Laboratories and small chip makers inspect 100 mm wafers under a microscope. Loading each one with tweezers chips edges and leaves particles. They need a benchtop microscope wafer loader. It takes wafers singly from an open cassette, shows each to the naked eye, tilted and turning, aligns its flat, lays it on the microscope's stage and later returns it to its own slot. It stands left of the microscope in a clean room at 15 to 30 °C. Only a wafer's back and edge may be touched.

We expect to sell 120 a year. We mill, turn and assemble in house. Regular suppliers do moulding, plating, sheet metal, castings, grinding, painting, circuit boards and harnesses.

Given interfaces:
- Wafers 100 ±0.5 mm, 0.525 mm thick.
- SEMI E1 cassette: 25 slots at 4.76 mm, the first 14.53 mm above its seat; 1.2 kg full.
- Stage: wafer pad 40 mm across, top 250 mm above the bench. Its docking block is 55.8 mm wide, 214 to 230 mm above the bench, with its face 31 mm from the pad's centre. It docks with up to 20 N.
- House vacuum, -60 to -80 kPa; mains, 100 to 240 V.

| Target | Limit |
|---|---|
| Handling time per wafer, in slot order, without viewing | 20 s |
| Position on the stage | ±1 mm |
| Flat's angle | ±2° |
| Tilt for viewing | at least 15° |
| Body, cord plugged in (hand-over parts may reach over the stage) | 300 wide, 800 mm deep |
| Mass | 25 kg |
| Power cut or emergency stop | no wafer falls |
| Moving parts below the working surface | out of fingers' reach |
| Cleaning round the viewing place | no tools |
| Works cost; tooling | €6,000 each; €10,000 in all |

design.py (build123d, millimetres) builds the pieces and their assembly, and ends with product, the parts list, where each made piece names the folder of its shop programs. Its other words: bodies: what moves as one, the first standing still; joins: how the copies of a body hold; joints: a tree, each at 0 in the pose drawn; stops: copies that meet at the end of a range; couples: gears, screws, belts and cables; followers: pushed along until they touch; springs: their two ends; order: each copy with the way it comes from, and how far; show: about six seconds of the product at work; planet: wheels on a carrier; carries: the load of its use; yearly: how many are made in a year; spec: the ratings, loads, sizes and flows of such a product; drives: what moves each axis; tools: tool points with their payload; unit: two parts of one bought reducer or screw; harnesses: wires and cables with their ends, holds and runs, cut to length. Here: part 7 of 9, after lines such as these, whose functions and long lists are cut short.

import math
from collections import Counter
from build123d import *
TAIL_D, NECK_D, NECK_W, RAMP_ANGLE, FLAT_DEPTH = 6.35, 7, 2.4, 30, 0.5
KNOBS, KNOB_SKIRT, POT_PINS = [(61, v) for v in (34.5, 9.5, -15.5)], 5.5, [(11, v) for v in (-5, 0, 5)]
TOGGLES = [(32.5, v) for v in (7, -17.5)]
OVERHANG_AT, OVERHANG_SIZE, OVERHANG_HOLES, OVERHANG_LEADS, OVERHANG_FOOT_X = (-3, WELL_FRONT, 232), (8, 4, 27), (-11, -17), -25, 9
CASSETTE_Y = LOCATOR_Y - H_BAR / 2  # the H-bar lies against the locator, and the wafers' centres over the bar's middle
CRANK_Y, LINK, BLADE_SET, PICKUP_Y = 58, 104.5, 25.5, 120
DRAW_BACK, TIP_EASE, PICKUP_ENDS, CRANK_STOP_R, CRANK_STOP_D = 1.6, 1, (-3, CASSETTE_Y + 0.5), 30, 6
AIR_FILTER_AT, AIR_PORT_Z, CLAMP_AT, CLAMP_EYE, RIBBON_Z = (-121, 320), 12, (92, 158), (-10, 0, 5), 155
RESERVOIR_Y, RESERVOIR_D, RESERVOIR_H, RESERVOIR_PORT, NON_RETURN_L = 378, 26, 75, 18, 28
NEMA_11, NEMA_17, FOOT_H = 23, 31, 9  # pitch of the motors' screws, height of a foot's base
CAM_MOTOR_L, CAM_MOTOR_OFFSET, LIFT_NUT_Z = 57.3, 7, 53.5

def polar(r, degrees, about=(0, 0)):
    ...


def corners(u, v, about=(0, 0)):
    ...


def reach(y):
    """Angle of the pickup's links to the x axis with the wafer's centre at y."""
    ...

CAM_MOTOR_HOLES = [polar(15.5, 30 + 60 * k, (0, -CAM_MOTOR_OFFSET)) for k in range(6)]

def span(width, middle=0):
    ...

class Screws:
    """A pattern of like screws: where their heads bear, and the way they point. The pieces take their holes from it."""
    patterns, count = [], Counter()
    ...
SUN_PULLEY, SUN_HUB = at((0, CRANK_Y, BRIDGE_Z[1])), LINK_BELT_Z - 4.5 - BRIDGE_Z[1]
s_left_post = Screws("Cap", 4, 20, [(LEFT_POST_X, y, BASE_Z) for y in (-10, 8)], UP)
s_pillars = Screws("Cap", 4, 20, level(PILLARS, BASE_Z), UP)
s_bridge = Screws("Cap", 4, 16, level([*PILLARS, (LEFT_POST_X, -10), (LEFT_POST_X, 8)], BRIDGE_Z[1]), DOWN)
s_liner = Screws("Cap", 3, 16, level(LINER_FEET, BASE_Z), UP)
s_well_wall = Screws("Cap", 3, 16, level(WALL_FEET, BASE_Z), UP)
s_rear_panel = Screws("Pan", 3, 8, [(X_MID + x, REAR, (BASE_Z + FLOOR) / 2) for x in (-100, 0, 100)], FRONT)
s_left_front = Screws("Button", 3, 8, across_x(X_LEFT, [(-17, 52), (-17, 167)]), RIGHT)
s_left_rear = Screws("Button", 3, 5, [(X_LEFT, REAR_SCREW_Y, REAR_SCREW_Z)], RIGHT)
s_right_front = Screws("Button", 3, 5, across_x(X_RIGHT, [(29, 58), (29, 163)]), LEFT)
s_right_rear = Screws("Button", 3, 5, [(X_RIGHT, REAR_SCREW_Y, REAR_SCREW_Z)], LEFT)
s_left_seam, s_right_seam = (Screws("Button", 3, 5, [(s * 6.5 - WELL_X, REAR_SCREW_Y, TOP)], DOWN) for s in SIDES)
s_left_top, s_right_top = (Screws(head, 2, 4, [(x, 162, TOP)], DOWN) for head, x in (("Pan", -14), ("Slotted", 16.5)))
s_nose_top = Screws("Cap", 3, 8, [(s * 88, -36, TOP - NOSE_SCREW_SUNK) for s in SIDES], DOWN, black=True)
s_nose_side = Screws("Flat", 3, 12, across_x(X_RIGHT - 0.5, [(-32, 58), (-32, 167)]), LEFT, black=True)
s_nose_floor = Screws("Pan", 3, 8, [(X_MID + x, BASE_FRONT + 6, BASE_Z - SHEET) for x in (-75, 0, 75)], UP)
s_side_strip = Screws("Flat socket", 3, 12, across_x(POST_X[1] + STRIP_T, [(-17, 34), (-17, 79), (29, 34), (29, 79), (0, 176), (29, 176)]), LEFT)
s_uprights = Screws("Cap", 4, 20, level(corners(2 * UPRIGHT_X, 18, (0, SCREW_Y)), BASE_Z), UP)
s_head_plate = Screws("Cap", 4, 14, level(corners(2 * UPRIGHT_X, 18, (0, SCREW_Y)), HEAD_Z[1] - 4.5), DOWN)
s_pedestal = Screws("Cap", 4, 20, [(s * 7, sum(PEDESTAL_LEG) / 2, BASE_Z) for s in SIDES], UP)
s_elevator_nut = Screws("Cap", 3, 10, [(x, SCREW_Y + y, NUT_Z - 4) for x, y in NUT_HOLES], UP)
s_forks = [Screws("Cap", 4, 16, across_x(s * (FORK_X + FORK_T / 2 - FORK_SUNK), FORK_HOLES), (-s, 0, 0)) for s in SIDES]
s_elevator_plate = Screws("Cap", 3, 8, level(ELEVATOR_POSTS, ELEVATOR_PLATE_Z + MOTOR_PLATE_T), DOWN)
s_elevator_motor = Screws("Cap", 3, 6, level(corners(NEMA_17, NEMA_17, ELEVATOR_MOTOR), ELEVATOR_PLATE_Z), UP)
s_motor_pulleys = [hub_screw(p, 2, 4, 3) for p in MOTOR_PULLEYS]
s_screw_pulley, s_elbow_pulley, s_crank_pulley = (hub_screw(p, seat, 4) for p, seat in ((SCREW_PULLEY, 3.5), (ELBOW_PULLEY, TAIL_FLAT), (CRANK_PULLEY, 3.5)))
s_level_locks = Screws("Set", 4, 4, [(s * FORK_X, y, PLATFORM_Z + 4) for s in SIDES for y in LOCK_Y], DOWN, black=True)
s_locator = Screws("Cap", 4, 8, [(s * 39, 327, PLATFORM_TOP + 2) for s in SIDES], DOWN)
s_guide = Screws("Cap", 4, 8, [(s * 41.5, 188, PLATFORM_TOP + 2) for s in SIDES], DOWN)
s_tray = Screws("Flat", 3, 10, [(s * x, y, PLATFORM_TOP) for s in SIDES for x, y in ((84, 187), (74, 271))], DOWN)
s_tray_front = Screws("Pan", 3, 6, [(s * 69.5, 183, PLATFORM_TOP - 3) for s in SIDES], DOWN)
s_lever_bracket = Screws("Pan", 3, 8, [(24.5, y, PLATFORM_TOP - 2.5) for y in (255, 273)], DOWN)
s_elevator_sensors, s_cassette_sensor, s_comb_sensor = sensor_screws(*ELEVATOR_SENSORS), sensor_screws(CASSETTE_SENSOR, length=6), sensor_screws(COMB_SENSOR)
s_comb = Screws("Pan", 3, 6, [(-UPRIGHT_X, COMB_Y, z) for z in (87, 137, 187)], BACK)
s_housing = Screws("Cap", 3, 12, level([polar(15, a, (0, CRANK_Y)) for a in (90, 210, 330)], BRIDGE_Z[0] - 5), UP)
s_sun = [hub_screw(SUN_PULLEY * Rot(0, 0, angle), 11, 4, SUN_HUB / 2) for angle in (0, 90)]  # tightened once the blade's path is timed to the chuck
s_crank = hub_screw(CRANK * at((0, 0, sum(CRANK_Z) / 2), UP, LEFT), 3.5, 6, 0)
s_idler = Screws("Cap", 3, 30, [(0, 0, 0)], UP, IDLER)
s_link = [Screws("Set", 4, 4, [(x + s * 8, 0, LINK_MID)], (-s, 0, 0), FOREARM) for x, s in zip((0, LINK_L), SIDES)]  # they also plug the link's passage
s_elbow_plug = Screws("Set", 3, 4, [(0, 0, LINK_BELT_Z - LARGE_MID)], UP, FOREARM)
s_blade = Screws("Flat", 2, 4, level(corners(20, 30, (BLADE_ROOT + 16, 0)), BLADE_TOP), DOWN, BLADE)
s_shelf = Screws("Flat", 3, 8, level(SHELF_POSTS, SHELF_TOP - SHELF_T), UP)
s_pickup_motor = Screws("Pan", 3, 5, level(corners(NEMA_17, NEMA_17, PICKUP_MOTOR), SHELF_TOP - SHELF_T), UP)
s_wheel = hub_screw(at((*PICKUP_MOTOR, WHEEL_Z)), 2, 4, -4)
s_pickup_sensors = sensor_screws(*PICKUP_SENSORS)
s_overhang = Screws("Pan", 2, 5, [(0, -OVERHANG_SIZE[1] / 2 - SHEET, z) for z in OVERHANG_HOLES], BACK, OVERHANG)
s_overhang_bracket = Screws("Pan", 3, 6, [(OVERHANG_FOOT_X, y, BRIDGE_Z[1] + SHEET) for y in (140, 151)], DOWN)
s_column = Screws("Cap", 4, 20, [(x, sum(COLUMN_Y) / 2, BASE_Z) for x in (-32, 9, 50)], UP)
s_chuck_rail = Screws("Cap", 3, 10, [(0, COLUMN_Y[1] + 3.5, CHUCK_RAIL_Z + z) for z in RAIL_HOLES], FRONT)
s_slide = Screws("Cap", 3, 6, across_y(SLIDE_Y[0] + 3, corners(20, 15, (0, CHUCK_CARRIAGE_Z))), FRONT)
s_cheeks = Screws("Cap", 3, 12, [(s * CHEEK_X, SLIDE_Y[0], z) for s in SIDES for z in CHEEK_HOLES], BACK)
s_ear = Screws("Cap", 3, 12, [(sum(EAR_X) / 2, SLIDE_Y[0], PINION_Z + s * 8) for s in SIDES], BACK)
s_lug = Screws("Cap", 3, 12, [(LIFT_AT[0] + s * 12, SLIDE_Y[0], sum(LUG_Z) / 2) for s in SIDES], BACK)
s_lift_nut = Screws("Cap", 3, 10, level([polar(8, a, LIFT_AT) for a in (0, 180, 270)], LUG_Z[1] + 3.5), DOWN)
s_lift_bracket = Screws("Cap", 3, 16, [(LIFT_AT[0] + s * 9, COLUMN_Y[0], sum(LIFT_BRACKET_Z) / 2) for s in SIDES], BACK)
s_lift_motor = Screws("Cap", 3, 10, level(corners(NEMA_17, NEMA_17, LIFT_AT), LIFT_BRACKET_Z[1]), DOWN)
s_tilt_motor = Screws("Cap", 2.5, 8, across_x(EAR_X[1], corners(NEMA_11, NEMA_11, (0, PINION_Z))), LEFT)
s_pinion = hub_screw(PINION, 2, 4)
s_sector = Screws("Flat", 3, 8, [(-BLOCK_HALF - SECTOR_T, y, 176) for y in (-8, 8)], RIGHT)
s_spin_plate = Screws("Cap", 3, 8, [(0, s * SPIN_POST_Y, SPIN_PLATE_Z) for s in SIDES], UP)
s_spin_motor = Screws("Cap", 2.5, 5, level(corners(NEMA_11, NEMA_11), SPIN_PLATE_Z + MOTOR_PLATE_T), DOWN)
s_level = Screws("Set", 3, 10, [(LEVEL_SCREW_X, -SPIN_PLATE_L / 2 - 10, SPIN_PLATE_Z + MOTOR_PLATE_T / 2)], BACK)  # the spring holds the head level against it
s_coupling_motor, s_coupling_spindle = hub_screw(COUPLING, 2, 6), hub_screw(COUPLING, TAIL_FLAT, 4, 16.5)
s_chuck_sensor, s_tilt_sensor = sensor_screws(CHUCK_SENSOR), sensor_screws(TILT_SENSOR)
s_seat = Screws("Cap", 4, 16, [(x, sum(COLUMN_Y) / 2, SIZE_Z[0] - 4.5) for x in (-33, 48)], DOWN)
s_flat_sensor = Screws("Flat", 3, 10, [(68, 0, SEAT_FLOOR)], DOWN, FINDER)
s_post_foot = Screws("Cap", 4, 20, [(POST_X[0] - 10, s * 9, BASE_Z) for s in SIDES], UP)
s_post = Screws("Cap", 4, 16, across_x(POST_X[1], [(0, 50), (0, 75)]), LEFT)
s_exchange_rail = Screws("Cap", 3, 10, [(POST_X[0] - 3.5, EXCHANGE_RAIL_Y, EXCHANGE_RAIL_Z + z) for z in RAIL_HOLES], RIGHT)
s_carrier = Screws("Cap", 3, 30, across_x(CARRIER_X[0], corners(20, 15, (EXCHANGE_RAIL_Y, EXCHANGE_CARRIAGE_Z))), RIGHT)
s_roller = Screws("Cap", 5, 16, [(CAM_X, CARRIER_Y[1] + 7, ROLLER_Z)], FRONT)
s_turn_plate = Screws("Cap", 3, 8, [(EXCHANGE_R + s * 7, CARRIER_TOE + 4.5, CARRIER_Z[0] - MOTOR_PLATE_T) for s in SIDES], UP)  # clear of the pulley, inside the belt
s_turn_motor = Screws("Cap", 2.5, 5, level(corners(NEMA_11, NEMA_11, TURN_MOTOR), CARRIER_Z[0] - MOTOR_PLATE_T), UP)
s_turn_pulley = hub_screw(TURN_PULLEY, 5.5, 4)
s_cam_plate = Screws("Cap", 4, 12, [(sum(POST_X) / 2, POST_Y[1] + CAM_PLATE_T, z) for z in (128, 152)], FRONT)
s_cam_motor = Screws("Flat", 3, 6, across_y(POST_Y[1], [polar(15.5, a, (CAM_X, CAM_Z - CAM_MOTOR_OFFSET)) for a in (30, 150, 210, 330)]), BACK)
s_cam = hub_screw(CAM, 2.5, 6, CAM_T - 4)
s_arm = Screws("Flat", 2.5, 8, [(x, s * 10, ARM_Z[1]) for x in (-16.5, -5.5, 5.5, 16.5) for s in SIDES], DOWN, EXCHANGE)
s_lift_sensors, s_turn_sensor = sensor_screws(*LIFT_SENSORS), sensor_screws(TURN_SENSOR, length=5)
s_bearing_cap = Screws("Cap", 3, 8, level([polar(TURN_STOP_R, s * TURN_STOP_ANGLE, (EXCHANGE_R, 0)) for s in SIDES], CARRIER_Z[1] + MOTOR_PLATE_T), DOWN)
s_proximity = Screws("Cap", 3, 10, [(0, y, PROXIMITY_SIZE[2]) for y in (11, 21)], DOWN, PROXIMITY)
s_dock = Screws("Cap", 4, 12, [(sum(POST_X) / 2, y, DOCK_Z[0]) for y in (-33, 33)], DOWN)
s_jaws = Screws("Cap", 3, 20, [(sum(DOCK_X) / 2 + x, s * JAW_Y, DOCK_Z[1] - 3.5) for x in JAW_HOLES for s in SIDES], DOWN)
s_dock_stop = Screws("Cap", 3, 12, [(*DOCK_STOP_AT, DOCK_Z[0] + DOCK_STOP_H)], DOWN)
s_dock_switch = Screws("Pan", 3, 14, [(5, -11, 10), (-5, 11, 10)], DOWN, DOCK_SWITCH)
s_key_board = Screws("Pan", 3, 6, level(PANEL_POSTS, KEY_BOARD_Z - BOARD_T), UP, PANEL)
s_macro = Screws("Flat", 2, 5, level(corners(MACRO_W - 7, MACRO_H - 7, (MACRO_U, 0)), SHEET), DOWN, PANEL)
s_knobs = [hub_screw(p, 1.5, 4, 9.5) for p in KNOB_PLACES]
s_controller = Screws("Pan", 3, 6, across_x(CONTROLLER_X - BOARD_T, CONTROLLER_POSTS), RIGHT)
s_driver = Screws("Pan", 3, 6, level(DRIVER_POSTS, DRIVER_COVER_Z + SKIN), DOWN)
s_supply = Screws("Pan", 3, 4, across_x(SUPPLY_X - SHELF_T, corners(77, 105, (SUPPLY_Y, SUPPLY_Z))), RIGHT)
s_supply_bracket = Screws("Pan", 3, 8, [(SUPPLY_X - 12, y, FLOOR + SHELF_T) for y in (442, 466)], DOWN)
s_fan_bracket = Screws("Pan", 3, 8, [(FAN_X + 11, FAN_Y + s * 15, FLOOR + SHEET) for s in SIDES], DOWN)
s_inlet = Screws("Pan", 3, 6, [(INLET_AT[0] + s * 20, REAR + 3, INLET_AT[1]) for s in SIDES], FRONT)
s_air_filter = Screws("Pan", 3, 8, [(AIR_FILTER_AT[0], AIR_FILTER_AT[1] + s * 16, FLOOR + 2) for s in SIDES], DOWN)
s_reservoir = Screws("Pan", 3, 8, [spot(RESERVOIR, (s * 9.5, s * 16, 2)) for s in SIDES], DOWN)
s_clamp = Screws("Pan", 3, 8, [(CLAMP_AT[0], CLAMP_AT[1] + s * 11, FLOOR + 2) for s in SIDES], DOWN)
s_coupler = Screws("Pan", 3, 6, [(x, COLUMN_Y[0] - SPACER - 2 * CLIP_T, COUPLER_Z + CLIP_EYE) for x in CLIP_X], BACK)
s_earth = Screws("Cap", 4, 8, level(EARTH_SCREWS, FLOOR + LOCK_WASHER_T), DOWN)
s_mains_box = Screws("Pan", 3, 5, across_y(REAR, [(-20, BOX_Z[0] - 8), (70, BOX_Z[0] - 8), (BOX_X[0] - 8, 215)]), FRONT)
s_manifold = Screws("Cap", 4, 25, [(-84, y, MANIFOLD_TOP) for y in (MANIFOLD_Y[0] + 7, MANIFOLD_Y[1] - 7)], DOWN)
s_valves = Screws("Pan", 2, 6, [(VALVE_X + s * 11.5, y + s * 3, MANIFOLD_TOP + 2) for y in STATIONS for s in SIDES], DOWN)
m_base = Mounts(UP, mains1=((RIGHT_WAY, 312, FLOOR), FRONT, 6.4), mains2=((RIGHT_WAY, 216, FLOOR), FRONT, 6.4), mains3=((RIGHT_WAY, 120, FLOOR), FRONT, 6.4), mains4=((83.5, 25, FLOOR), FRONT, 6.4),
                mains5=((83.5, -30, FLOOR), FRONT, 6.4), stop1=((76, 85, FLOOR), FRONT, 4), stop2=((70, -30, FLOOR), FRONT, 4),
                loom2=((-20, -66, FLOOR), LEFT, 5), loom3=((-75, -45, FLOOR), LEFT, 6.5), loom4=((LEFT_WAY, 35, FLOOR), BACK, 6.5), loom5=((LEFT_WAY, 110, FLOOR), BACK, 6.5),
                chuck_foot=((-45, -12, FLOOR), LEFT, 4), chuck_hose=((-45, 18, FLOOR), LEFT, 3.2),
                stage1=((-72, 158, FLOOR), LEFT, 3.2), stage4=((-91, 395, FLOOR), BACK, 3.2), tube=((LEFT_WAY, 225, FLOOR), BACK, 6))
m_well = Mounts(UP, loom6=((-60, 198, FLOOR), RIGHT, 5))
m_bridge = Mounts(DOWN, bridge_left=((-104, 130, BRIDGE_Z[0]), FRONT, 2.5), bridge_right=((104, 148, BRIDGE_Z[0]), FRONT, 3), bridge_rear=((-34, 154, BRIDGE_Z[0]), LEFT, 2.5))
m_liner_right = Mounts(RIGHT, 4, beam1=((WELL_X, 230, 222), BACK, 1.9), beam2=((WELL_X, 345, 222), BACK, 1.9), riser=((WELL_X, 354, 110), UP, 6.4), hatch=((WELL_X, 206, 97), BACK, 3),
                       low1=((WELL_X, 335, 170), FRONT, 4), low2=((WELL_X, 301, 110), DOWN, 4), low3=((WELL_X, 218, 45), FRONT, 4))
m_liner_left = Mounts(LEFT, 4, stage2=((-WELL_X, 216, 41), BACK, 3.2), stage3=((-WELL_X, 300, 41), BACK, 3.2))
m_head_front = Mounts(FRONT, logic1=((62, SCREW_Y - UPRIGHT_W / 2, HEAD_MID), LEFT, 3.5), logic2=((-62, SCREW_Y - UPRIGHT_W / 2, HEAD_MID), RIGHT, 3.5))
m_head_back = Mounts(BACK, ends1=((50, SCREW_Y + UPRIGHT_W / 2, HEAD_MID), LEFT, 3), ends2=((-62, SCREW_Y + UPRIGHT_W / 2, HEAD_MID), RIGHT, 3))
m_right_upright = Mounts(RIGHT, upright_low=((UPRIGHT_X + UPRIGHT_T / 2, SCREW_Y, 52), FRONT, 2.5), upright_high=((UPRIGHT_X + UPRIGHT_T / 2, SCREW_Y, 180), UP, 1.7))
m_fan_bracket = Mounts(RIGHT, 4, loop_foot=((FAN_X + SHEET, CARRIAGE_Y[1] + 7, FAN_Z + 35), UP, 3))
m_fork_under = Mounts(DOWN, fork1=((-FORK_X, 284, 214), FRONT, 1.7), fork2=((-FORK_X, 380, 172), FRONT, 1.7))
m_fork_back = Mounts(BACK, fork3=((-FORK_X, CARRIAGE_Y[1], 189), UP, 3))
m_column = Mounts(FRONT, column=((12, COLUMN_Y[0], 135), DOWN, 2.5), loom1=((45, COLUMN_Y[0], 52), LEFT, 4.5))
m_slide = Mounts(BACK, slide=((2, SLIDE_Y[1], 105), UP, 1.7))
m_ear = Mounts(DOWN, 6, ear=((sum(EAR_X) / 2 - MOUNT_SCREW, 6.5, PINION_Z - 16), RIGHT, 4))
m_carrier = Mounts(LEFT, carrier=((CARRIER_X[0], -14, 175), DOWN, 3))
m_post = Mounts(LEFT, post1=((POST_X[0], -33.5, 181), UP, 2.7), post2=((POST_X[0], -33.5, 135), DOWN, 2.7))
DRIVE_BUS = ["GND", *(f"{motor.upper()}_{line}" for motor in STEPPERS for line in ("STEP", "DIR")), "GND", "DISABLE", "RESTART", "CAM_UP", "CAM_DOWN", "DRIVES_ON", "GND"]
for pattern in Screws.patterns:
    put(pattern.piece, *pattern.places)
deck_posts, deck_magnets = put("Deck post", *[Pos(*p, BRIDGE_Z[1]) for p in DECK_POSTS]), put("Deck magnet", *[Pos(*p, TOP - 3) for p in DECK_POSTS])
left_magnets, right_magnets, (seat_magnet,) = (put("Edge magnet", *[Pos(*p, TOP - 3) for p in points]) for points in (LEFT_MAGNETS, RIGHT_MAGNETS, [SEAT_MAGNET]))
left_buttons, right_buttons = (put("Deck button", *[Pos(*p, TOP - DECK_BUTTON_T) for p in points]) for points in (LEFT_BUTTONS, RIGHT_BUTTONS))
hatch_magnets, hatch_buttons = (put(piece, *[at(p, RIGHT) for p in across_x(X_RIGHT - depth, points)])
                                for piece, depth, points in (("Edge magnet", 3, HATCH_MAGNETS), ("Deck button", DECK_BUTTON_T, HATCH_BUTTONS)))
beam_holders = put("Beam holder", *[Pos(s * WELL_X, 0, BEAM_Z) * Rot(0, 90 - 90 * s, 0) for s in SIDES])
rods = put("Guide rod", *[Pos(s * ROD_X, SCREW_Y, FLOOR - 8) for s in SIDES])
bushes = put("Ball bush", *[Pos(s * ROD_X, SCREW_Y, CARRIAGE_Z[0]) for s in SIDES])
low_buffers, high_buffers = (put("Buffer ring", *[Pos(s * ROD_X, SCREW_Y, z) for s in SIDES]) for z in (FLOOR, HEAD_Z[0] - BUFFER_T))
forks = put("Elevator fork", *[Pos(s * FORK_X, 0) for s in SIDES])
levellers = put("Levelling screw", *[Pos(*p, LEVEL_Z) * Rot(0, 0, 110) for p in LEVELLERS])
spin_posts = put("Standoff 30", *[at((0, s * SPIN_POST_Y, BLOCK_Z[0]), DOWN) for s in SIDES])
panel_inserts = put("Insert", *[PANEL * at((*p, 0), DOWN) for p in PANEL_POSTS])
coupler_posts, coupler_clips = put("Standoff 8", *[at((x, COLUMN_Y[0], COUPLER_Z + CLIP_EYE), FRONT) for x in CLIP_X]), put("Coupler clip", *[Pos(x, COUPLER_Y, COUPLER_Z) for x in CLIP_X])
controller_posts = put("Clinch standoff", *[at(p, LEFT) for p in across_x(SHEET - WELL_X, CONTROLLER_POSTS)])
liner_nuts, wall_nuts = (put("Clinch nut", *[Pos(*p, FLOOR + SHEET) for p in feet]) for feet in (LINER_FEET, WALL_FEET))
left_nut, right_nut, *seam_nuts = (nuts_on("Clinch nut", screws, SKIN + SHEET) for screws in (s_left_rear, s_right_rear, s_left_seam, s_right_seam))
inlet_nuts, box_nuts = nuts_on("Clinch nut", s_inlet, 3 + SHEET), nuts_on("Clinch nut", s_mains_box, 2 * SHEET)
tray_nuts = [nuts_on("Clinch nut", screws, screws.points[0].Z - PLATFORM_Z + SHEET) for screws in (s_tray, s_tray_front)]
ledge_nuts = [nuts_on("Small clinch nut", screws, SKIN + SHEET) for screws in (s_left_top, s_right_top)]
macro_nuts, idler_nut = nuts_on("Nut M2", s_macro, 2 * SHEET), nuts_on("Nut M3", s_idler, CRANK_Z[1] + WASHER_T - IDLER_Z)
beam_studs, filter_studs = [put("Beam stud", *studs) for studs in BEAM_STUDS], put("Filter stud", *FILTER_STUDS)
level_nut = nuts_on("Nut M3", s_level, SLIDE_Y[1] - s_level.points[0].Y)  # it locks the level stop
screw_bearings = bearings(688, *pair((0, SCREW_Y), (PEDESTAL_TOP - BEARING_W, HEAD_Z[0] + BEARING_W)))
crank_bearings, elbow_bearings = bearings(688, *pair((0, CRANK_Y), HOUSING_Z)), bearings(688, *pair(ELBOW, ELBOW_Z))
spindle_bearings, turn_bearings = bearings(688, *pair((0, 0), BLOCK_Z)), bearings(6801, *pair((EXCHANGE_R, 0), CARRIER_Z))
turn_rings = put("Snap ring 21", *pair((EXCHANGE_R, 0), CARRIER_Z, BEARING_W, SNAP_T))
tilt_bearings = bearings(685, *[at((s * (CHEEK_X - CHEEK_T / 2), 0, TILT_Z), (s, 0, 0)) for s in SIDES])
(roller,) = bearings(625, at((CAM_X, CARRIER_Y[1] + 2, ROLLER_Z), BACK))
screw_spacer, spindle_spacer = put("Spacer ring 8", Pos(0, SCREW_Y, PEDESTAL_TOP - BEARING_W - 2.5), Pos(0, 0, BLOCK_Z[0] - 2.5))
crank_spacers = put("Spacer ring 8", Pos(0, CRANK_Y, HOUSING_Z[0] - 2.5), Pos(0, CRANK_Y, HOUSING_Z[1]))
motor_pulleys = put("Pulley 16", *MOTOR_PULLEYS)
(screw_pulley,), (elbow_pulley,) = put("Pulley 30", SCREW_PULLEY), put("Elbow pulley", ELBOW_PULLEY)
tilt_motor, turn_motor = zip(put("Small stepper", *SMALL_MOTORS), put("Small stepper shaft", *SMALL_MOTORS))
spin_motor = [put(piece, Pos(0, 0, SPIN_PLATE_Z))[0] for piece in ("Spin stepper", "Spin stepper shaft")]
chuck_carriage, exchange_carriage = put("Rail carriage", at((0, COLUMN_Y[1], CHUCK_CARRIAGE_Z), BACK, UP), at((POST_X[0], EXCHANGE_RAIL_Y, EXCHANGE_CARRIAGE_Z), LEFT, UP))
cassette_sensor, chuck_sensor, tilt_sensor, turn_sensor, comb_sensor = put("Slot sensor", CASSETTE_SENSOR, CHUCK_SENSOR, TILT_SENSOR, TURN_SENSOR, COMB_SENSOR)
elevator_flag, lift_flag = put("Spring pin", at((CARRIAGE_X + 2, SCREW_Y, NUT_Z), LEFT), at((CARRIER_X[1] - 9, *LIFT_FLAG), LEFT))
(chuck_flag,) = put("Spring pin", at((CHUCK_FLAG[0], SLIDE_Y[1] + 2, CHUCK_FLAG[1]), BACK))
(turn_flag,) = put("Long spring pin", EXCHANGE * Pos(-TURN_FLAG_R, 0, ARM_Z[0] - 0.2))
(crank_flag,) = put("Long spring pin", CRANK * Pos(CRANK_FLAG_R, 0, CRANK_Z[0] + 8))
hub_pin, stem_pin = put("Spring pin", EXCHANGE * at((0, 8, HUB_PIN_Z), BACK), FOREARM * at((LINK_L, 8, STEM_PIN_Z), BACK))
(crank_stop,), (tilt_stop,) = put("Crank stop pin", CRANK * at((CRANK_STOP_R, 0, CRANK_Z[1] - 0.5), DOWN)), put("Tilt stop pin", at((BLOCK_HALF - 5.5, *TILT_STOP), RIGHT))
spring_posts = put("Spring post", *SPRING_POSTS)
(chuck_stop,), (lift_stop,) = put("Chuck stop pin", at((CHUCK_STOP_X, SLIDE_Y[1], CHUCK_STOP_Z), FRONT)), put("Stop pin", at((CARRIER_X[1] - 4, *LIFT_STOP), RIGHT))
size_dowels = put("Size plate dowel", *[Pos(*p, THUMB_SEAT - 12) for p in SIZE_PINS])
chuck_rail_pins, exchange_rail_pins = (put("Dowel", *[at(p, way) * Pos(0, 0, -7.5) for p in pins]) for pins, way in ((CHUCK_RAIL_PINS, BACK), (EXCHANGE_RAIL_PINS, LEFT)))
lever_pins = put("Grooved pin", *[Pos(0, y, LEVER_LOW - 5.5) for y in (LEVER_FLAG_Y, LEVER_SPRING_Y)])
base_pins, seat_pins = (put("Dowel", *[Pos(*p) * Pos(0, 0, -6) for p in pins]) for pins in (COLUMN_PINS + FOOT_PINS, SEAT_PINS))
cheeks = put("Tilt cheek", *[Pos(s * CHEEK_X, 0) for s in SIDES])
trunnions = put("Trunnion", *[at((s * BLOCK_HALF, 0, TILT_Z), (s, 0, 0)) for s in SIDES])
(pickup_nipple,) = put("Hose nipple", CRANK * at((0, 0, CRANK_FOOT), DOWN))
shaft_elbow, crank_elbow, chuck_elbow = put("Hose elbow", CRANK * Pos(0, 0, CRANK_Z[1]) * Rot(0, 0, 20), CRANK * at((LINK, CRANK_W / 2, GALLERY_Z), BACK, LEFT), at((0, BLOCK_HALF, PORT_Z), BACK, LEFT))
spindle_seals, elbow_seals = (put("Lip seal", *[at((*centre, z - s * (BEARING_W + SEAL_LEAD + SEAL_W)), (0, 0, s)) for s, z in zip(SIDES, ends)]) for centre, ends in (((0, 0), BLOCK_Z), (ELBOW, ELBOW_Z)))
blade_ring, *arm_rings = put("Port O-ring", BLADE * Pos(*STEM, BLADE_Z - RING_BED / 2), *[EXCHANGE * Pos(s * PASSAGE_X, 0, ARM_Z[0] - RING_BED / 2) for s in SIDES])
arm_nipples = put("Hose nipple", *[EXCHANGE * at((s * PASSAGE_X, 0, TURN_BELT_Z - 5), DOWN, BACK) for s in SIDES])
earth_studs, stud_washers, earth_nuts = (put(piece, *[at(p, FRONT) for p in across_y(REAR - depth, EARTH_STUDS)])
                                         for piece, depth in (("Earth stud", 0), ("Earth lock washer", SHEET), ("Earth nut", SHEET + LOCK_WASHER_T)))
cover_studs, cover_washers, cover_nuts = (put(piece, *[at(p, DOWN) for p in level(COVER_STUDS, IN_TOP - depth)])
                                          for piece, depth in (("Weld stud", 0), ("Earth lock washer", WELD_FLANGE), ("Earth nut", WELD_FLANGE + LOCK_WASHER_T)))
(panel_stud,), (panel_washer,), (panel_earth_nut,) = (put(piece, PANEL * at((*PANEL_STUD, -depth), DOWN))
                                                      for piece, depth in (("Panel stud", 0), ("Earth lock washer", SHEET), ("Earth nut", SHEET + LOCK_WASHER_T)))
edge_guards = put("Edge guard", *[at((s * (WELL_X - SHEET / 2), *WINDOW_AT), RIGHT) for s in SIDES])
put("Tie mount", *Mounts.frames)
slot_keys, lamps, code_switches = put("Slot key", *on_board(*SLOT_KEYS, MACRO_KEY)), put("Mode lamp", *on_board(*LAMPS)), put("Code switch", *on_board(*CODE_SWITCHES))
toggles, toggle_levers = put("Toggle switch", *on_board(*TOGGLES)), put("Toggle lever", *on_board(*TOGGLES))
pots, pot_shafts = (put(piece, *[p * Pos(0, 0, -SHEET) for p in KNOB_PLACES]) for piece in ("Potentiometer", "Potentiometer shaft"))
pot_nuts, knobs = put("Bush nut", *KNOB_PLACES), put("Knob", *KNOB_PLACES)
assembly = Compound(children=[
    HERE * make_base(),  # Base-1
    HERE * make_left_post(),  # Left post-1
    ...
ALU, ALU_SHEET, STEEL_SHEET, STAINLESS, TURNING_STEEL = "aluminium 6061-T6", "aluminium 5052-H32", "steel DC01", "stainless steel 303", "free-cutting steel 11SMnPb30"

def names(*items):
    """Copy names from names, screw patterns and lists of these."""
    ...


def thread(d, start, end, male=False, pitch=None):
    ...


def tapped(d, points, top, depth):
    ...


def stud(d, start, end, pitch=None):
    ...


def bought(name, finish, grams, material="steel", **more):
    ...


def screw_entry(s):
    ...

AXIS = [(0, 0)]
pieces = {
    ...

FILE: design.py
    "Pickup stepper leads": bought("stepper motor NEMA 17, 42 x 34, long D shaft 5 x 32, 0.26 N m", "red plastic", 0.23, "copper wire in pvc"),
    "Lift stepper": bought("lead screw stepper motor 17 x 34, Tr8 x 2, 100 long", "aluminium", 54, "die-cast aluminium", threads=tapped(3, corners(NEMA_17, NEMA_17), 0, 4.5)),
    "Lift stepper stator": bought("lead screw stepper motor 17 x 34, Tr8 x 2, 100 long", "black paint", 160, "laminated steel"),
    "Lift screw": bought("lead screw stepper motor 17 x 34, Tr8 x 2, 100 long", "rolled steel", 35, "stainless steel 304", threads=stud(8, 3, 100, 2)),
    "Lift nut": bought("lead screw stepper motor 17 x 34, Tr8 x 2, 100 long", "brass", 14, "brass", threads=[thread(8, (0, 0, LIFT_NUT_Z - 10), (0, 0, LIFT_NUT_Z + 5), pitch=2)]),
    "Small stepper": bought("NEMA stepper motor 11, 28 x 32, D shaft 5, 0.06 N m", "black paint", 106, threads=tapped(2.5, corners(NEMA_11, NEMA_11), 0, 2.5)),
    "Small stepper shaft": bought("NEMA stepper motor 11, 28 x 32, D shaft 5, 0.06 N m", "ground steel", 7),
    "Spin stepper": bought("NEMA stepper motor 11, 28 x 45, D shaft 5, 0.095 N m", "black paint", 131, threads=tapped(2.5, corners(NEMA_11, NEMA_11), 0, 2.5)),
    "Spin stepper shaft": bought("NEMA stepper motor 11, 28 x 45, D shaft 5, 0.095 N m", "ground steel", 9),
    "Cam motor": bought("gear motor 37 mm, 24 V, 35 rpm, 0.7 N m", "zinc steel", 163, threads=tapped(3, CAM_MOTOR_HOLES, 0, 3)),
    "Cam motor shaft": bought("gear motor 37 mm, 24 V, 35 rpm, 0.7 N m", "ground steel", 7),
    "Elevator screw": bought("lead screw Tr12 x 2, ends turned to 8, with flanged nut", "stainless steel", 138),
    "Elevator nut": bought("lead screw Tr12 x 2, ends turned to 8, with flanged nut", "bronze", 34, "bronze"),
    "Ball bush": bought("linear ball bush 12 x 21 x 57, long, 657 N", "ground steel", 80),
    "Rail": bought("profile rail and carriage miniature 12, standard, 100 long, 2.84 kN", "ground steel", 65),
    "Rail carriage": bought("profile rail and carriage miniature 12, standard, 100 long, 2.84 kN", "ground steel", 34, threads=tapped(3, corners(15, 20), 13, 3.5)),
    "Bearing 688 inner": {"bought": "BEARING 688"},
    "Bearing 688 outer": {"bought": "BEARING 688"},
    "Bearing 6801 inner": {"bought": "BEARING 6801"},
    "Bearing 6801 outer": {"bought": "BEARING 6801"},
    "Bearing 685 inner": {"bought": "BEARING 685"},
    "Bearing 685 outer": {"bought": "BEARING 685"},
    "Bearing 625 inner": {"bought": "BEARING 625"},
    "Bearing 625 outer": {"bought": "BEARING 625"},
    "Snap ring 21": bought("snap ring SB 21 for bores, 1 thick", "blackened spring steel", 0.6, "spring steel", flexible=True),
    "Spacer ring 8": bought("inner ring spacer 8 x 10.5 x 2.5", "stainless steel", 0.7),
    "Elbow spacer": bought("inner ring spacer 8 x 10.5 x 1.5", "stainless steel", 0.4),
    "Spacer ring 12": bought("inner ring spacer 12 x 14.5 x 2.5", "stainless steel", 1),
    "Roller spacer": bought("inner ring spacer 5 x 8 x 2", "stainless steel", 0.5),
    "Pulley 16": bought("timing pulley GT2, 16 teeth, 6 mm belt, bore 5", "aluminium", 3.3, "aluminium", threads=[thread(3, (6.5, 0, 3), (2.5, 0, 3))]),
    "Pulley 30": bought("timing pulley GT2, 30 teeth, 6 mm belt, bore 8", "aluminium", 8.4, "aluminium", threads=[thread(3, (8, 0, 3.5), (4, 0, 3.5))]),
    "Elbow pulley": bought("timing pulley GT2, 30 teeth, 6 mm belt, bore 6.35", "aluminium", 9.2, "aluminium", threads=[thread(3, (8, 0, 3.5), (TAIL_D / 2, 0, 3.5))]),
    "Crank pulley": bought("timing pulley GT2, 60 teeth, 6 mm belt, bore 8", "aluminium", 31.5, "aluminium", threads=[thread(3, (10, 0, 3.5), (4, 0, 3.5))]),
    "Turn pulley": bought("timing pulley GT2, 60 teeth, 6 mm belt, bore 12", "aluminium", 29, "aluminium", threads=[thread(3, (10, 0, 3.5), (6, 0, 3.5))]),
    "Sun pulley": bought("timing pulley GT2, 60 teeth, 6 mm belt, bore 22, long hub", "aluminium", 33, "aluminium",
                         threads=[thread(3, *[(*polar(r, angle), SUN_HUB / 2) for r in (16, 11)]) for angle in (0, 90)]),
    "Elevator belt": bought("timing belt round-tooth 2 mm, 6 wide, endless, 158 long, 79 teeth", "black rubber", 1.2, "rubber", flexible=True),
    "Pickup belt": bought("timing belt round-tooth 2 mm, 6 wide, endless, 284 long, 142 teeth", "black rubber", 2.1, "rubber", flexible=True),
    "Turn belt": bought("timing belt round-tooth 2 mm, 6 wide, endless, 200 long, 100 teeth", "black rubber", 1.5, "rubber", flexible=True),
    "Link belt": bought("timing belt round-tooth 2 mm, 6 wide, endless, 304 long, 152 teeth", "black rubber", 2.3, "rubber", flexible=True),
    "Belt idler": bought("smooth idler on two ball races for a 6 mm belt, 12 x 9, bore 3", "aluminium", 2.7, "aluminium"),
    "Idler core": bought("smooth idler on two ball races for a 6 mm belt, 12 x 9, bore 3", "ground steel", 1.5),
    "Idler spacer": bought("inner ring spacer 3 x 6 x 1.5", "stainless steel", 0.25),
    "Idler washer": {"bought": "ISO7089 M3"},
    "Coupling": bought("beam coupling 16 x 20, bores 5 and 6.35", "aluminium", 8.5, "aluminium", threads=[thread(3, (8, 0, z), (r, 0, z)) for r, z in ((2.5, 3.5), (TAIL_D / 2, 16.5))]),
    "Lip seal": bought("shaft seal 8 x 12 x 3, type VC without spring, FKM, lip packed with PFPE vacuum grease", "black rubber", 0.5, "rubber FKM"),
    "Port O-ring": {"bought": "ORING 2.5x1"},
    "Chuck O-ring": {"bought": "ORING 8x1"},
    "Lever pivot": bought("shoulder screw 4 x 6.4, M3", "stainless steel", 2, threads=stud(3, 0, -6)),
    "Spring pin": bought("slotted spring pin ISO 8752 2 x 16, heavy duty, 2.82 kN", "oiled spring steel", 0.24, "spring steel"),
    "Long spring pin": bought("slotted spring pin ISO 8752 2 x 24, heavy duty, 2.82 kN", "oiled spring steel", 0.35, "spring steel"),
    "Stop pin": {"bought": "ISO2338 4x24"},
    "Chuck stop pin": {"bought": "ISO2338 6x24"},
    "Crank stop pin": {"bought": "ISO2338 6x40"},
    "Tilt stop pin": {"bought": "ISO2338 4x16"},
    "Spring post": bought("anchor post with an eye for a tension spring, M3 x 8", "stainless steel", 0.7, STAINLESS, threads=stud(3, 0, -5)),
    "Grooved pin": bought("grooved pin ISO 8741 3 x 16, stainless", "stainless steel", 0.9, "stainless steel 303"),
    "Dowel": {"bought": "ISO2338 3x10"},
    "Size plate dowel": {"bought": "ISO2338 4x12"},
    "Standoff 8": bought("hexagon standoff M3 x 8, male and female", "brass", 1.6, "brass", threads=[*stud(3, 0, -5.5), *tapped(3, AXIS, 8, 6)]),
    "Standoff 30": bought("hexagon standoff M3 x 30, male and female", "brass", 6.0, "brass", threads=[*stud(3, 0, -5.5), *tapped(3, AXIS, 30, 6)]),
    "Clinch standoff": {"bought": "STANDOFF M3x10"},
    "Clinch nut": {"bought": "CLINCH M3"},
    "Small clinch nut": bought("self-clinching nut M2, hole 4.2, for sheet from 1", "zinc steel", 0.4, threads=[thread(2, (0, 0, 1.5), (0, 0, -0.9))]),
    "Beam stud": {"bought": "STUD M3x18"},
    "Filter stud": {"bought": "STUD M3x6"},
    "Nut M2": {"bought": "ISO4032 M2"},
    "Nut M3": {"bought": "ISO4032 M3"},
    "Weld stud": bought("weld stud M4 x 10, ISO 13918 PT, steel 4.8, copper plated", "copper plated steel", 0.88, "mild steel S235", threads=stud(4, 2, 10)),
    "Insert": bought("knurled brass insert M3 x 4, outside 4, for bonding", "brass", 0.2, "brass", threads=tapped(3, AXIS, 0, 4)),
    "Earth stud": {"bought": "STUD M4x12"},
    "Panel stud": {"bought": "STUD M4x8"},
    "Earth lock washer": bought("toothed lock washer DIN 6797 A M4", "zinc steel", 0.2, "spring steel"),
    "Earth nut": {"bought": "ISO4032 M4"},
    "Slot sensor": bought("slot photo sensor, 5 mm gap, 5 to 24 V, NPN, with leads", "black plastic", 3, "PBT"),
    "Flat sensor": bought("convergent reflective sensor, flat, 24 V", "#a59c86 plastic", 6, "PBT"),
    "Overhang sensor": bought("convergent reflective sensor, end view, 8 x 4 x 27, 5 to 30 mm on matt and mirror faces, 5 to 24 V, NPN, two M2 inserts, with leads", "black plastic", 3, "PBT",
                              threads=[thread(2, *[(0, y, z) for y in span(OVERHANG_SIZE[1])]) for z in OVERHANG_HOLES]),
    "Proximity switch": bought("inductive proximity sensor for all metals, 8 x 7 x 25, 2.5 mm, 24 V, NPN, with leads", "black plastic", 4, "PBT"),
    "Dock switch": bought("microswitch with roller lever, 28 x 16 x 10, 5 A", "black plastic", 7, "PBT"),
    "Dock lever": bought("microswitch with roller lever, 28 x 16 x 10, 5 A", "stainless steel", 0.6),
    "Dock roller": bought("microswitch with roller lever, 28 x 16 x 10, 5 A", "#e6e0cc plastic", 2, "acetal (POM)"),
    "Slot key": bought("key switch 8 x 8 with LED, 12 V 50 mA", "#ecebdc plastic", 0.8, "PBT"),
    "Start key": bought("hinged key switch 13 x 19 with LED, blue, 12 V 50 mA", "#1f62a8 plastic", 3, "PBT"),
    "Stop key": bought("hinged key switch 13 x 19 with LED, red, 12 V 50 mA", "#d8280e plastic", 3, "PBT"),
    "Mode key": bought("key switch 11 x 11, 12 V 50 mA", "#ecebdc plastic", 1.5, "PBT"),
    "Reject key": bought("key switch 11 x 11 with LED, 12 V 50 mA", "#ecebdc plastic", 1.5, "PBT"),
    "Display": bought("LED display, two digits, 14 x 10", "black plastic", 1.5, "PBT"),
    "Mode lamp": bought("indicator LED 3 mm on a spacer, 20 mA", "#2a2420 plastic", 0.2, "PBT"),
    "Code switch": bought("rotary code switch 7 x 7, slotted shaft", "black plastic", 0.6, "PBT"),
    "Toggle switch": bought("paddle switch for boards, on-off-on, 28 V", "black plastic", 1.5, "PBT"),
    "Toggle lever": bought("paddle switch for boards, on-off-on, 28 V", "black plastic", 0.1, "PBT"),
    "Potentiometer": bought("rotary potentiometer 16 mm, 10k linear, D shaft 14, M7, for boards", "zinc steel", 6.5, threads=stud(7, 0, 7, 0.75)),
    "Potentiometer shaft": bought("rotary potentiometer 16 mm, 10k linear, D shaft 14, M7, for boards", "aluminium", 1.6, "aluminium"),
    "Bush nut": bought("panel nut M7 x 0.75", "blackened steel", 0.8, threads=[thread(7, (0, 0, 0), (0, 0, 2), pitch=0.75)]),
    "Emergency button": bought("latching push button 12 mm, square, red, breaking, 30 V 5 A", "#9a9aa0 plastic", 8, "PBT", threads=stud(12, 0, -16, 1)),
    "Emergency cap": bought("latching push button 12 mm, square, red, breaking, 30 V 5 A", "#8e1420 plastic", 1, "PC"),
    "Power button": bought("latching push button 12 mm, oblong, green, lit, two poles, 250 V 3 A", "#9a9aa0 plastic", 8, "PBT", threads=stud(12, 0, -16, 1)),
    "Power cap": bought("latching push button 12 mm, oblong, green, lit, two poles, 250 V 3 A", "#8fd05c plastic", 1, "PC"),
    "Hose nipple": bought("barb fitting M3 for 3.2 x 2 hose", "brass", 0.5, "brass", threads=stud(3, 0, -3)),
    "Line filter": bought("screw-in suction filter 25 um, M3, barb for 3.2 x 2 hose", "brass", 3, "brass", threads=stud(3, 0, -3)),
    "Hose elbow": bought("barb elbow M3 for 3.2 x 2 hose", "nickel", 1.3, "brass", threads=stud(3, 0, -3)),
    "Push-in fitting": bought("push-in fitting M5 for 6 mm tube", "nickel", 6, "brass", threads=stud(5, 0, -4)),
    "Bulkhead union": bought("push-in bulkhead union for 6 mm tube, M12 x 1", "nickel", 18, "brass", threads=stud(12, 0, -20, 1)),
    "Stage union": bought("bulkhead union M12 x 1, push-in for 6 mm tube outside, barb for 3.2 x 2 hose inside", "nickel", 20, "brass", threads=stud(12, 0, -20, 1)),
    "Tie mount": bought("cable tie mount 15 x 9 x 6, for a countersunk M3 screw", "white plastic", 0.5, "PA6"),
    "Vacuum valve": bought("solenoid valve 3/2 for vacuum, normally closed, 10 mm, base mounted with its gasket, 24 V 1 W", "#d9d9d2 plastic", 14, "PBT"),
    "Chuck valve": bought("solenoid valve 3/2 for vacuum, normally open, 10 mm, base mounted with its gasket, 24 V 1 W", "#d9d9d2 plastic", 14, "PBT"),
    "Vacuum reservoir": bought("vacuum reservoir 30 ml with foot, push-in for 6 mm tube and M5 port", "#d9d9d2 plastic", 14, "PC",
                               threads=[thread(5, (0, RESERVOIR_PORT, AIR_PORT_Z), (0, RESERVOIR_PORT - 6, AIR_PORT_Z))]),
    "Non-return valve": bought("non-return valve for vacuum, free from its M5 thread to its push-in for 6 mm tube, opens at 5 kPa", "nickel", 15, "brass", threads=stud(5, 0, -4)),
    "Vacuum switch": bought("vacuum switch M5, 0 to -100 kPa, 24 V", "grey plastic", 8, "PBT", threads=stud(5, 0, -4)),
    "Vacuum filter": bought("vacuum filter 5 um for 6 mm tube", "#d9d9d2 plastic", 18, "PC"),
    "Mains filter": bought("mains filter 250 V 3 A", "zinc steel", 65),
    "Filter bushing": bought("mains filter 250 V 3 A", "black plastic", 1.5, "PBT"),
    "Cable gland": {"bought": "GLAND M12"},
    "Gland nut": {"bought": "ISO4035 M12x1.5"},
    "Grommet": bought("open rubber grommet, hole 22, bore 15, for 1.5 mm sheet", "black rubber", 1.9, "rubber", flexible=True),
    "Edge guard": bought("grommet strip for 1.5 mm sheet, cut to 206", "black rubber", 1.8, "rubber", flexible=True),
    "Ribbon clip": bought("self-adhesive clip for a 10-way ribbon", "grey plastic", 0.7, "PA6"),
    "Terminal boot": bought("insulating boot for a 12 mm switch", "black rubber", 1.5, "rubber", flexible=True),
    "Cord plug": bought("moulded connector IEC 60320 C13 of the mains cord, 10 A", "black plastic", 24, "PVC"),
    "Mains socket": bought("M12 power cable socket, K-coded, 630 V 12 A, insulated hood with gland", "black plastic", 20, "PA6", threads=[thread(12, (0, 0, 0), (0, 0, 10), pitch=1)]),
    "Mains plug": bought("M12 power cable plug, K-coded, 630 V 12 A, insulated hood with gland", "black plastic", 20, "PA6", threads=stud(12, 0, -9, 1)),
    "Coupler clip": bought("nylon P-clip for 18 mm, 10 wide, M3", "white plastic", 1.2, "PA6"),
    "Cable clamp": bought("cable saddle for 4 mm, screwed", "#d5d0c2 plastic", 2, "PA6"),
    "Power supply": bought("enclosed power supply 24 V 108 W, 4.5 A, 129 x 97 x 30", "aluminium", 342, "aluminium", threads=tapped(3, corners(105, 77), 0, -3)),
    "Mains inlet": bought("IEC appliance inlet C14, 10 A, with fuse 5 x 20 T 2.5 A, screwed, 4.8 mm tabs", "black plastic", 18, "PBT"),
    "Fan frame": bought("axial fan 60 x 60 x 25, 24 V, 38 m3/h", "black plastic", 37.7, "PBT"),
    "Fan rotor": bought("axial fan 60 x 60 x 25, 24 V, 38 m3/h", "dark grey plastic", 26, "PBT"),
    "Fan leads": bought("axial fan 60 x 60 x 25, 24 V, 38 m3/h", "red plastic", 0.17, "copper wire in pvc"),
    "Fan gasket": bought("self-adhesive foam gasket for a 60 mm fan, 6 thick", "black rubber", 1.2, "EPDM foam"),
    "Fan screw": {"bought": "TAPPING 4.8x9.5"},
    **{s.piece: screw_entry(s) for s in Screws.patterns},
}
for name, piece in pieces.items():
    if "bought" not in piece:
        piece["folder"] = name.lower().replace(" ", "_")

inner = lambda rings: [r[0] for r in rings]
outer = lambda rings: [r[1] for r in rings]
with_mounts = lambda *patterns: [(screws, screws.mounts) for screws in patterns]
keys = ["Start key-1", "Stop key-1", "Mode key-1", "Reject key-1", "Display-1", *slot_keys, *lamps, *code_switches]

bodies = {
    "frame": ["Base-1"],

    "elevator": names("Elevator carriage-1", "Elevator nut-1", s_elevator_nut, bushes, forks, s_forks, elevator_flag, "Platform-1", levellers, s_level_locks, "Platform tray-1", s_tray, s_tray_front, tray_nuts,
                      "Bar locator-1", s_locator, "Stepped guide-1", s_guide, "Lever bracket-1", s_lever_bracket, "Lever pivot-1", "Lever spring-1", cassette_sensor, s_cassette_sensor, comb_sensor, s_comb_sensor,
                      with_mounts(m_fork_under, m_fork_back)),
    "cassette lever": names("Cassette lever-1", lever_pins),
    "elevator screw": names("Elevator screw-1", screw_pulley, s_screw_pulley, screw_spacer, inner(screw_bearings)),
    "elevator rotor": names("Elevator stepper shaft-1", motor_pulleys[0], s_motor_pulleys[0]),
    "crank": names("Crank-1", "Crank shaft-1", s_crank, "Crank pulley-1", s_crank_pulley, crank_spacers, crank_flag, crank_stop, inner(crank_bearings), outer(elbow_bearings), "Link belt-1",
                   "Seal sleeve-1", elbow_seals, pickup_nipple, shaft_elbow, crank_elbow, s_idler, "Idler core-1", "Idler spacer-1", "Idler washer-1", idler_nut),
    "belt idler": ["Belt idler-1"],
    "pickup arm": names("Pickup link-1", "Elbow shaft-1", s_link, elbow_pulley, s_elbow_pulley, "Elbow spacer-1", inner(elbow_bearings), "Blade seat-1", stem_pin, s_elbow_plug, blade_ring,
                        "Pickup blade-1", "Pickup pad-1", "Blade foil-1", s_blade),
    "pickup rotor": names("Pickup stepper shaft-1", motor_pulleys[1], s_motor_pulleys[1], "Hand wheel-1", s_wheel),
    "chuck slide": names("Chuck slide-1", chuck_carriage, s_slide, "Nut lug-1", s_lug, "Lift nut-1", s_lift_nut, cheeks, s_cheeks, outer(tilt_bearings), "Tilt motor ear-1", s_ear, tilt_motor[0], s_tilt_motor,
                         tilt_sensor, s_tilt_sensor, chuck_flag, chuck_stop, s_level, level_nut, spring_posts[0], "Tilt spring-1", with_mounts(m_slide, m_ear)),
    "lift screw": ["Lift screw-1"],
    "chuck head": names("Spindle block-1", trunnions, inner(tilt_bearings), outer(spindle_bearings), "Spindle sleeve-1", spindle_seals, chuck_elbow, "Tilt sector-1", s_sector, spin_posts, "Spin motor plate-1", s_spin_plate,
                        spin_motor[0], s_spin_motor, tilt_stop, spring_posts[1]),
    "tilt rotor": names(tilt_motor[1], "Tilt pinion-1", s_pinion),
    "chuck": names("Chuck spindle-1", "Chuck hub-1", "Chuck O-ring-1", "Chuck-1", inner(spindle_bearings), spindle_spacer, "Coupling-1", s_coupling_motor, s_coupling_spindle, spin_motor[1]),
    "lift cam": names("Cam motor shaft-1", "Lift cam-1", s_cam),
    "exchange carrier": names("Exchange carrier-1", exchange_carriage, s_carrier, outer(turn_bearings), turn_rings, roller[0], "Roller spacer-1", s_roller, "Turn motor plate-1", s_turn_plate, turn_motor[0], s_turn_motor,
                              "Bearing cap-1", s_bearing_cap, turn_sensor, s_turn_sensor, "Proximity switch-1", s_proximity, lift_flag, lift_stop, "Turn belt-1", with_mounts(m_carrier)),
    "cam roller": [roller[1]],
    "exchange arm": names("Exchange shaft-1", "Exchange hub-1", "Exchange arm-1", "Arm foil-1", s_arm, turn_flag, inner(turn_bearings), "Spacer ring 12-1", "Turn pulley-1", s_turn_pulley, arm_nipples,
                          arm_rings, hub_pin),
    "turn rotor": names(turn_motor[1], motor_pulleys[2], s_motor_pulleys[2]),
    "dock lever": ["Dock lever-1", "Dock roller-1"],
    "fan rotor": ["Fan rotor-1"],
    "emergency cap": ["Emergency cap-1"],
    "power cap": ["Power cap-1"],
    **{f"knob {k + 1}": names(pot_shafts[k], knobs[k], s_knobs[k]) for k in range(len(KNOBS))},
    **{f"toggle {k + 1}": [toggle_levers[k]] for k in range(len(TOGGLES))},
}


def joined(how, to, *items):
    return [[n, to, how] for n in names(*items)]


joins = [
    *joined("press", "Base-1", rods), *joined("press", "Elevator screw-1", inner(screw_bearings)),
    *joined("press", "Elevator carriage-1", bushes), *joined("press", forks[1], elevator_flag), *joined("press", "Cassette lever-1", lever_pins),
    *joined("glue", "Base-1", low_buffers), *joined("glue", "Elevator head-1", high_buffers),
    *joined("press", "Crank shaft-1", inner(crank_bearings)),
    *joined("press", "Crank-1", crank_flag, crank_stop), *joined("glue", "Crank-1", "Seal sleeve-1"), *joined("press", "Seal sleeve-1", elbow_seals),
    *joined("press", "Elbow shaft-1", inner(elbow_bearings)[1]), *joined("press", "Pickup link-1", "Elbow shaft-1", stem_pin), *joined("glue", "Pickup link-1", "Blade seat-1"),
    *joined("glue", "Pickup blade-1", "Pickup pad-1", "Blade foil-1"), *joined("glue", "Exchange arm-1", "Arm foil-1"),
    *joined("press", "Spindle block-1", trunnions, tilt_stop), *joined("press", "Chuck spindle-1", inner(spindle_bearings)[1], "Chuck hub-1"),
    *joined("glue", "Spindle block-1", "Spindle sleeve-1"), *joined("press", "Spindle sleeve-1", spindle_seals),
    *joined("glue", "Crank housing-1", outer(crank_bearings)), *joined("glue", "Exchange carrier-1", outer(turn_bearings)),
    *[[ring, cheek, "glue"] for ring, cheek in zip(outer(tilt_bearings), cheeks)],
    *joined("press", "Chuck slide-1", chuck_flag, chuck_stop), *joined("press", "Size plate seat-1", size_dowels),
    *joined("press", "Exchange carrier-1", lift_flag, lift_stop), *joined("press", "Exchange shaft-1", inner(turn_bearings), "Exchange hub-1"), *joined("press", "Exchange hub-1", turn_flag, hub_pin),
    *joined("press", "Base-1", base_pins), *joined("press", "Chuck column-1", chuck_rail_pins, seat_pins), *joined("press", "Exchange post-1", exchange_rail_pins),
    *joined("press", "Well liner-1", controller_posts, liner_nuts, beam_studs), *joined("press", "Well wall-1", wall_nuts, ledge_nuts), *joined("glue", "Nose-1", panel_inserts), *joined("solder", "Key board-1", keys, toggles, pots),
    *joined("press", "Rear panel-1", earth_studs, filter_studs, left_nut, right_nut, seam_nuts, inlet_nuts), *joined("press", "Panel-1", panel_stud), *joined("press", "Mains box-1", box_nuts), *joined("press", "Platform tray-1", tray_nuts),
    *joined("weld", "Left cover-1", cover_studs[0]), *joined("weld", "Right cover-1", cover_studs[1]), *joined("weld", "Well liner-1", "Liner strip-1"), *joined("snap", "Well liner-1", "Grommet-1", edge_guards), *joined("glue", "Left post-1", "Ribbon clip-1"),
    *joined("press", "Power button-1", "Terminal boot-1"), *joined("press", "Mains inlet-1", "Cord plug-1"),  # the boot is stretched on, and the plug pulls out by hand
    *joined("clamp", "Mains socket-1", coupler_clips),
    *joined("glue", "Right cover-1", hatch_magnets), *joined("glue", "Hatch lid-1", hatch_buttons), *joined("magnet", "Hatch lid-1", hatch_magnets), ["Beam emitter-1", beam_holders[0], "glue"], ["Beam receiver-1", beam_holders[1], "glue"],
    *[[magnet, post, "glue"] for magnet, post in zip(deck_magnets, deck_posts)],
    *joined("glue", "Left cover-1", left_magnets), *joined("glue", "Right cover-1", right_magnets), *joined("glue", "Size plate seat-1", seat_magnet),
    *joined("glue", "Left deck-1", left_buttons), *joined("glue", "Right deck-1", right_buttons), *joined("glue", "Fan frame-1", "Fan gasket-1"),
    *joined("magnet", "Left deck-1", deck_magnets[0], left_magnets), *joined("magnet", "Right deck-1", deck_magnets[1:], right_magnets, seat_magnet),
]


def joint(name, kind, on, moves, point, axis, limits=None, **more):
    return {"name": name, "type": kind, "on": on, "moves": moves, "at": list(point), "axis": list(axis), **({"range": list(limits)} if limits else {}), **more}


TO_ARC, TO_CENTRE, TO_CHUCK, TO_CASSETTE, *PICKUP_RANGE = (round(reach(y) - reach(PICKUP_Y), 2) for y in (-DRAW_BACK - TIP_EASE, -TIP_EASE, 0, CASSETTE_Y, *PICKUP_ENDS))
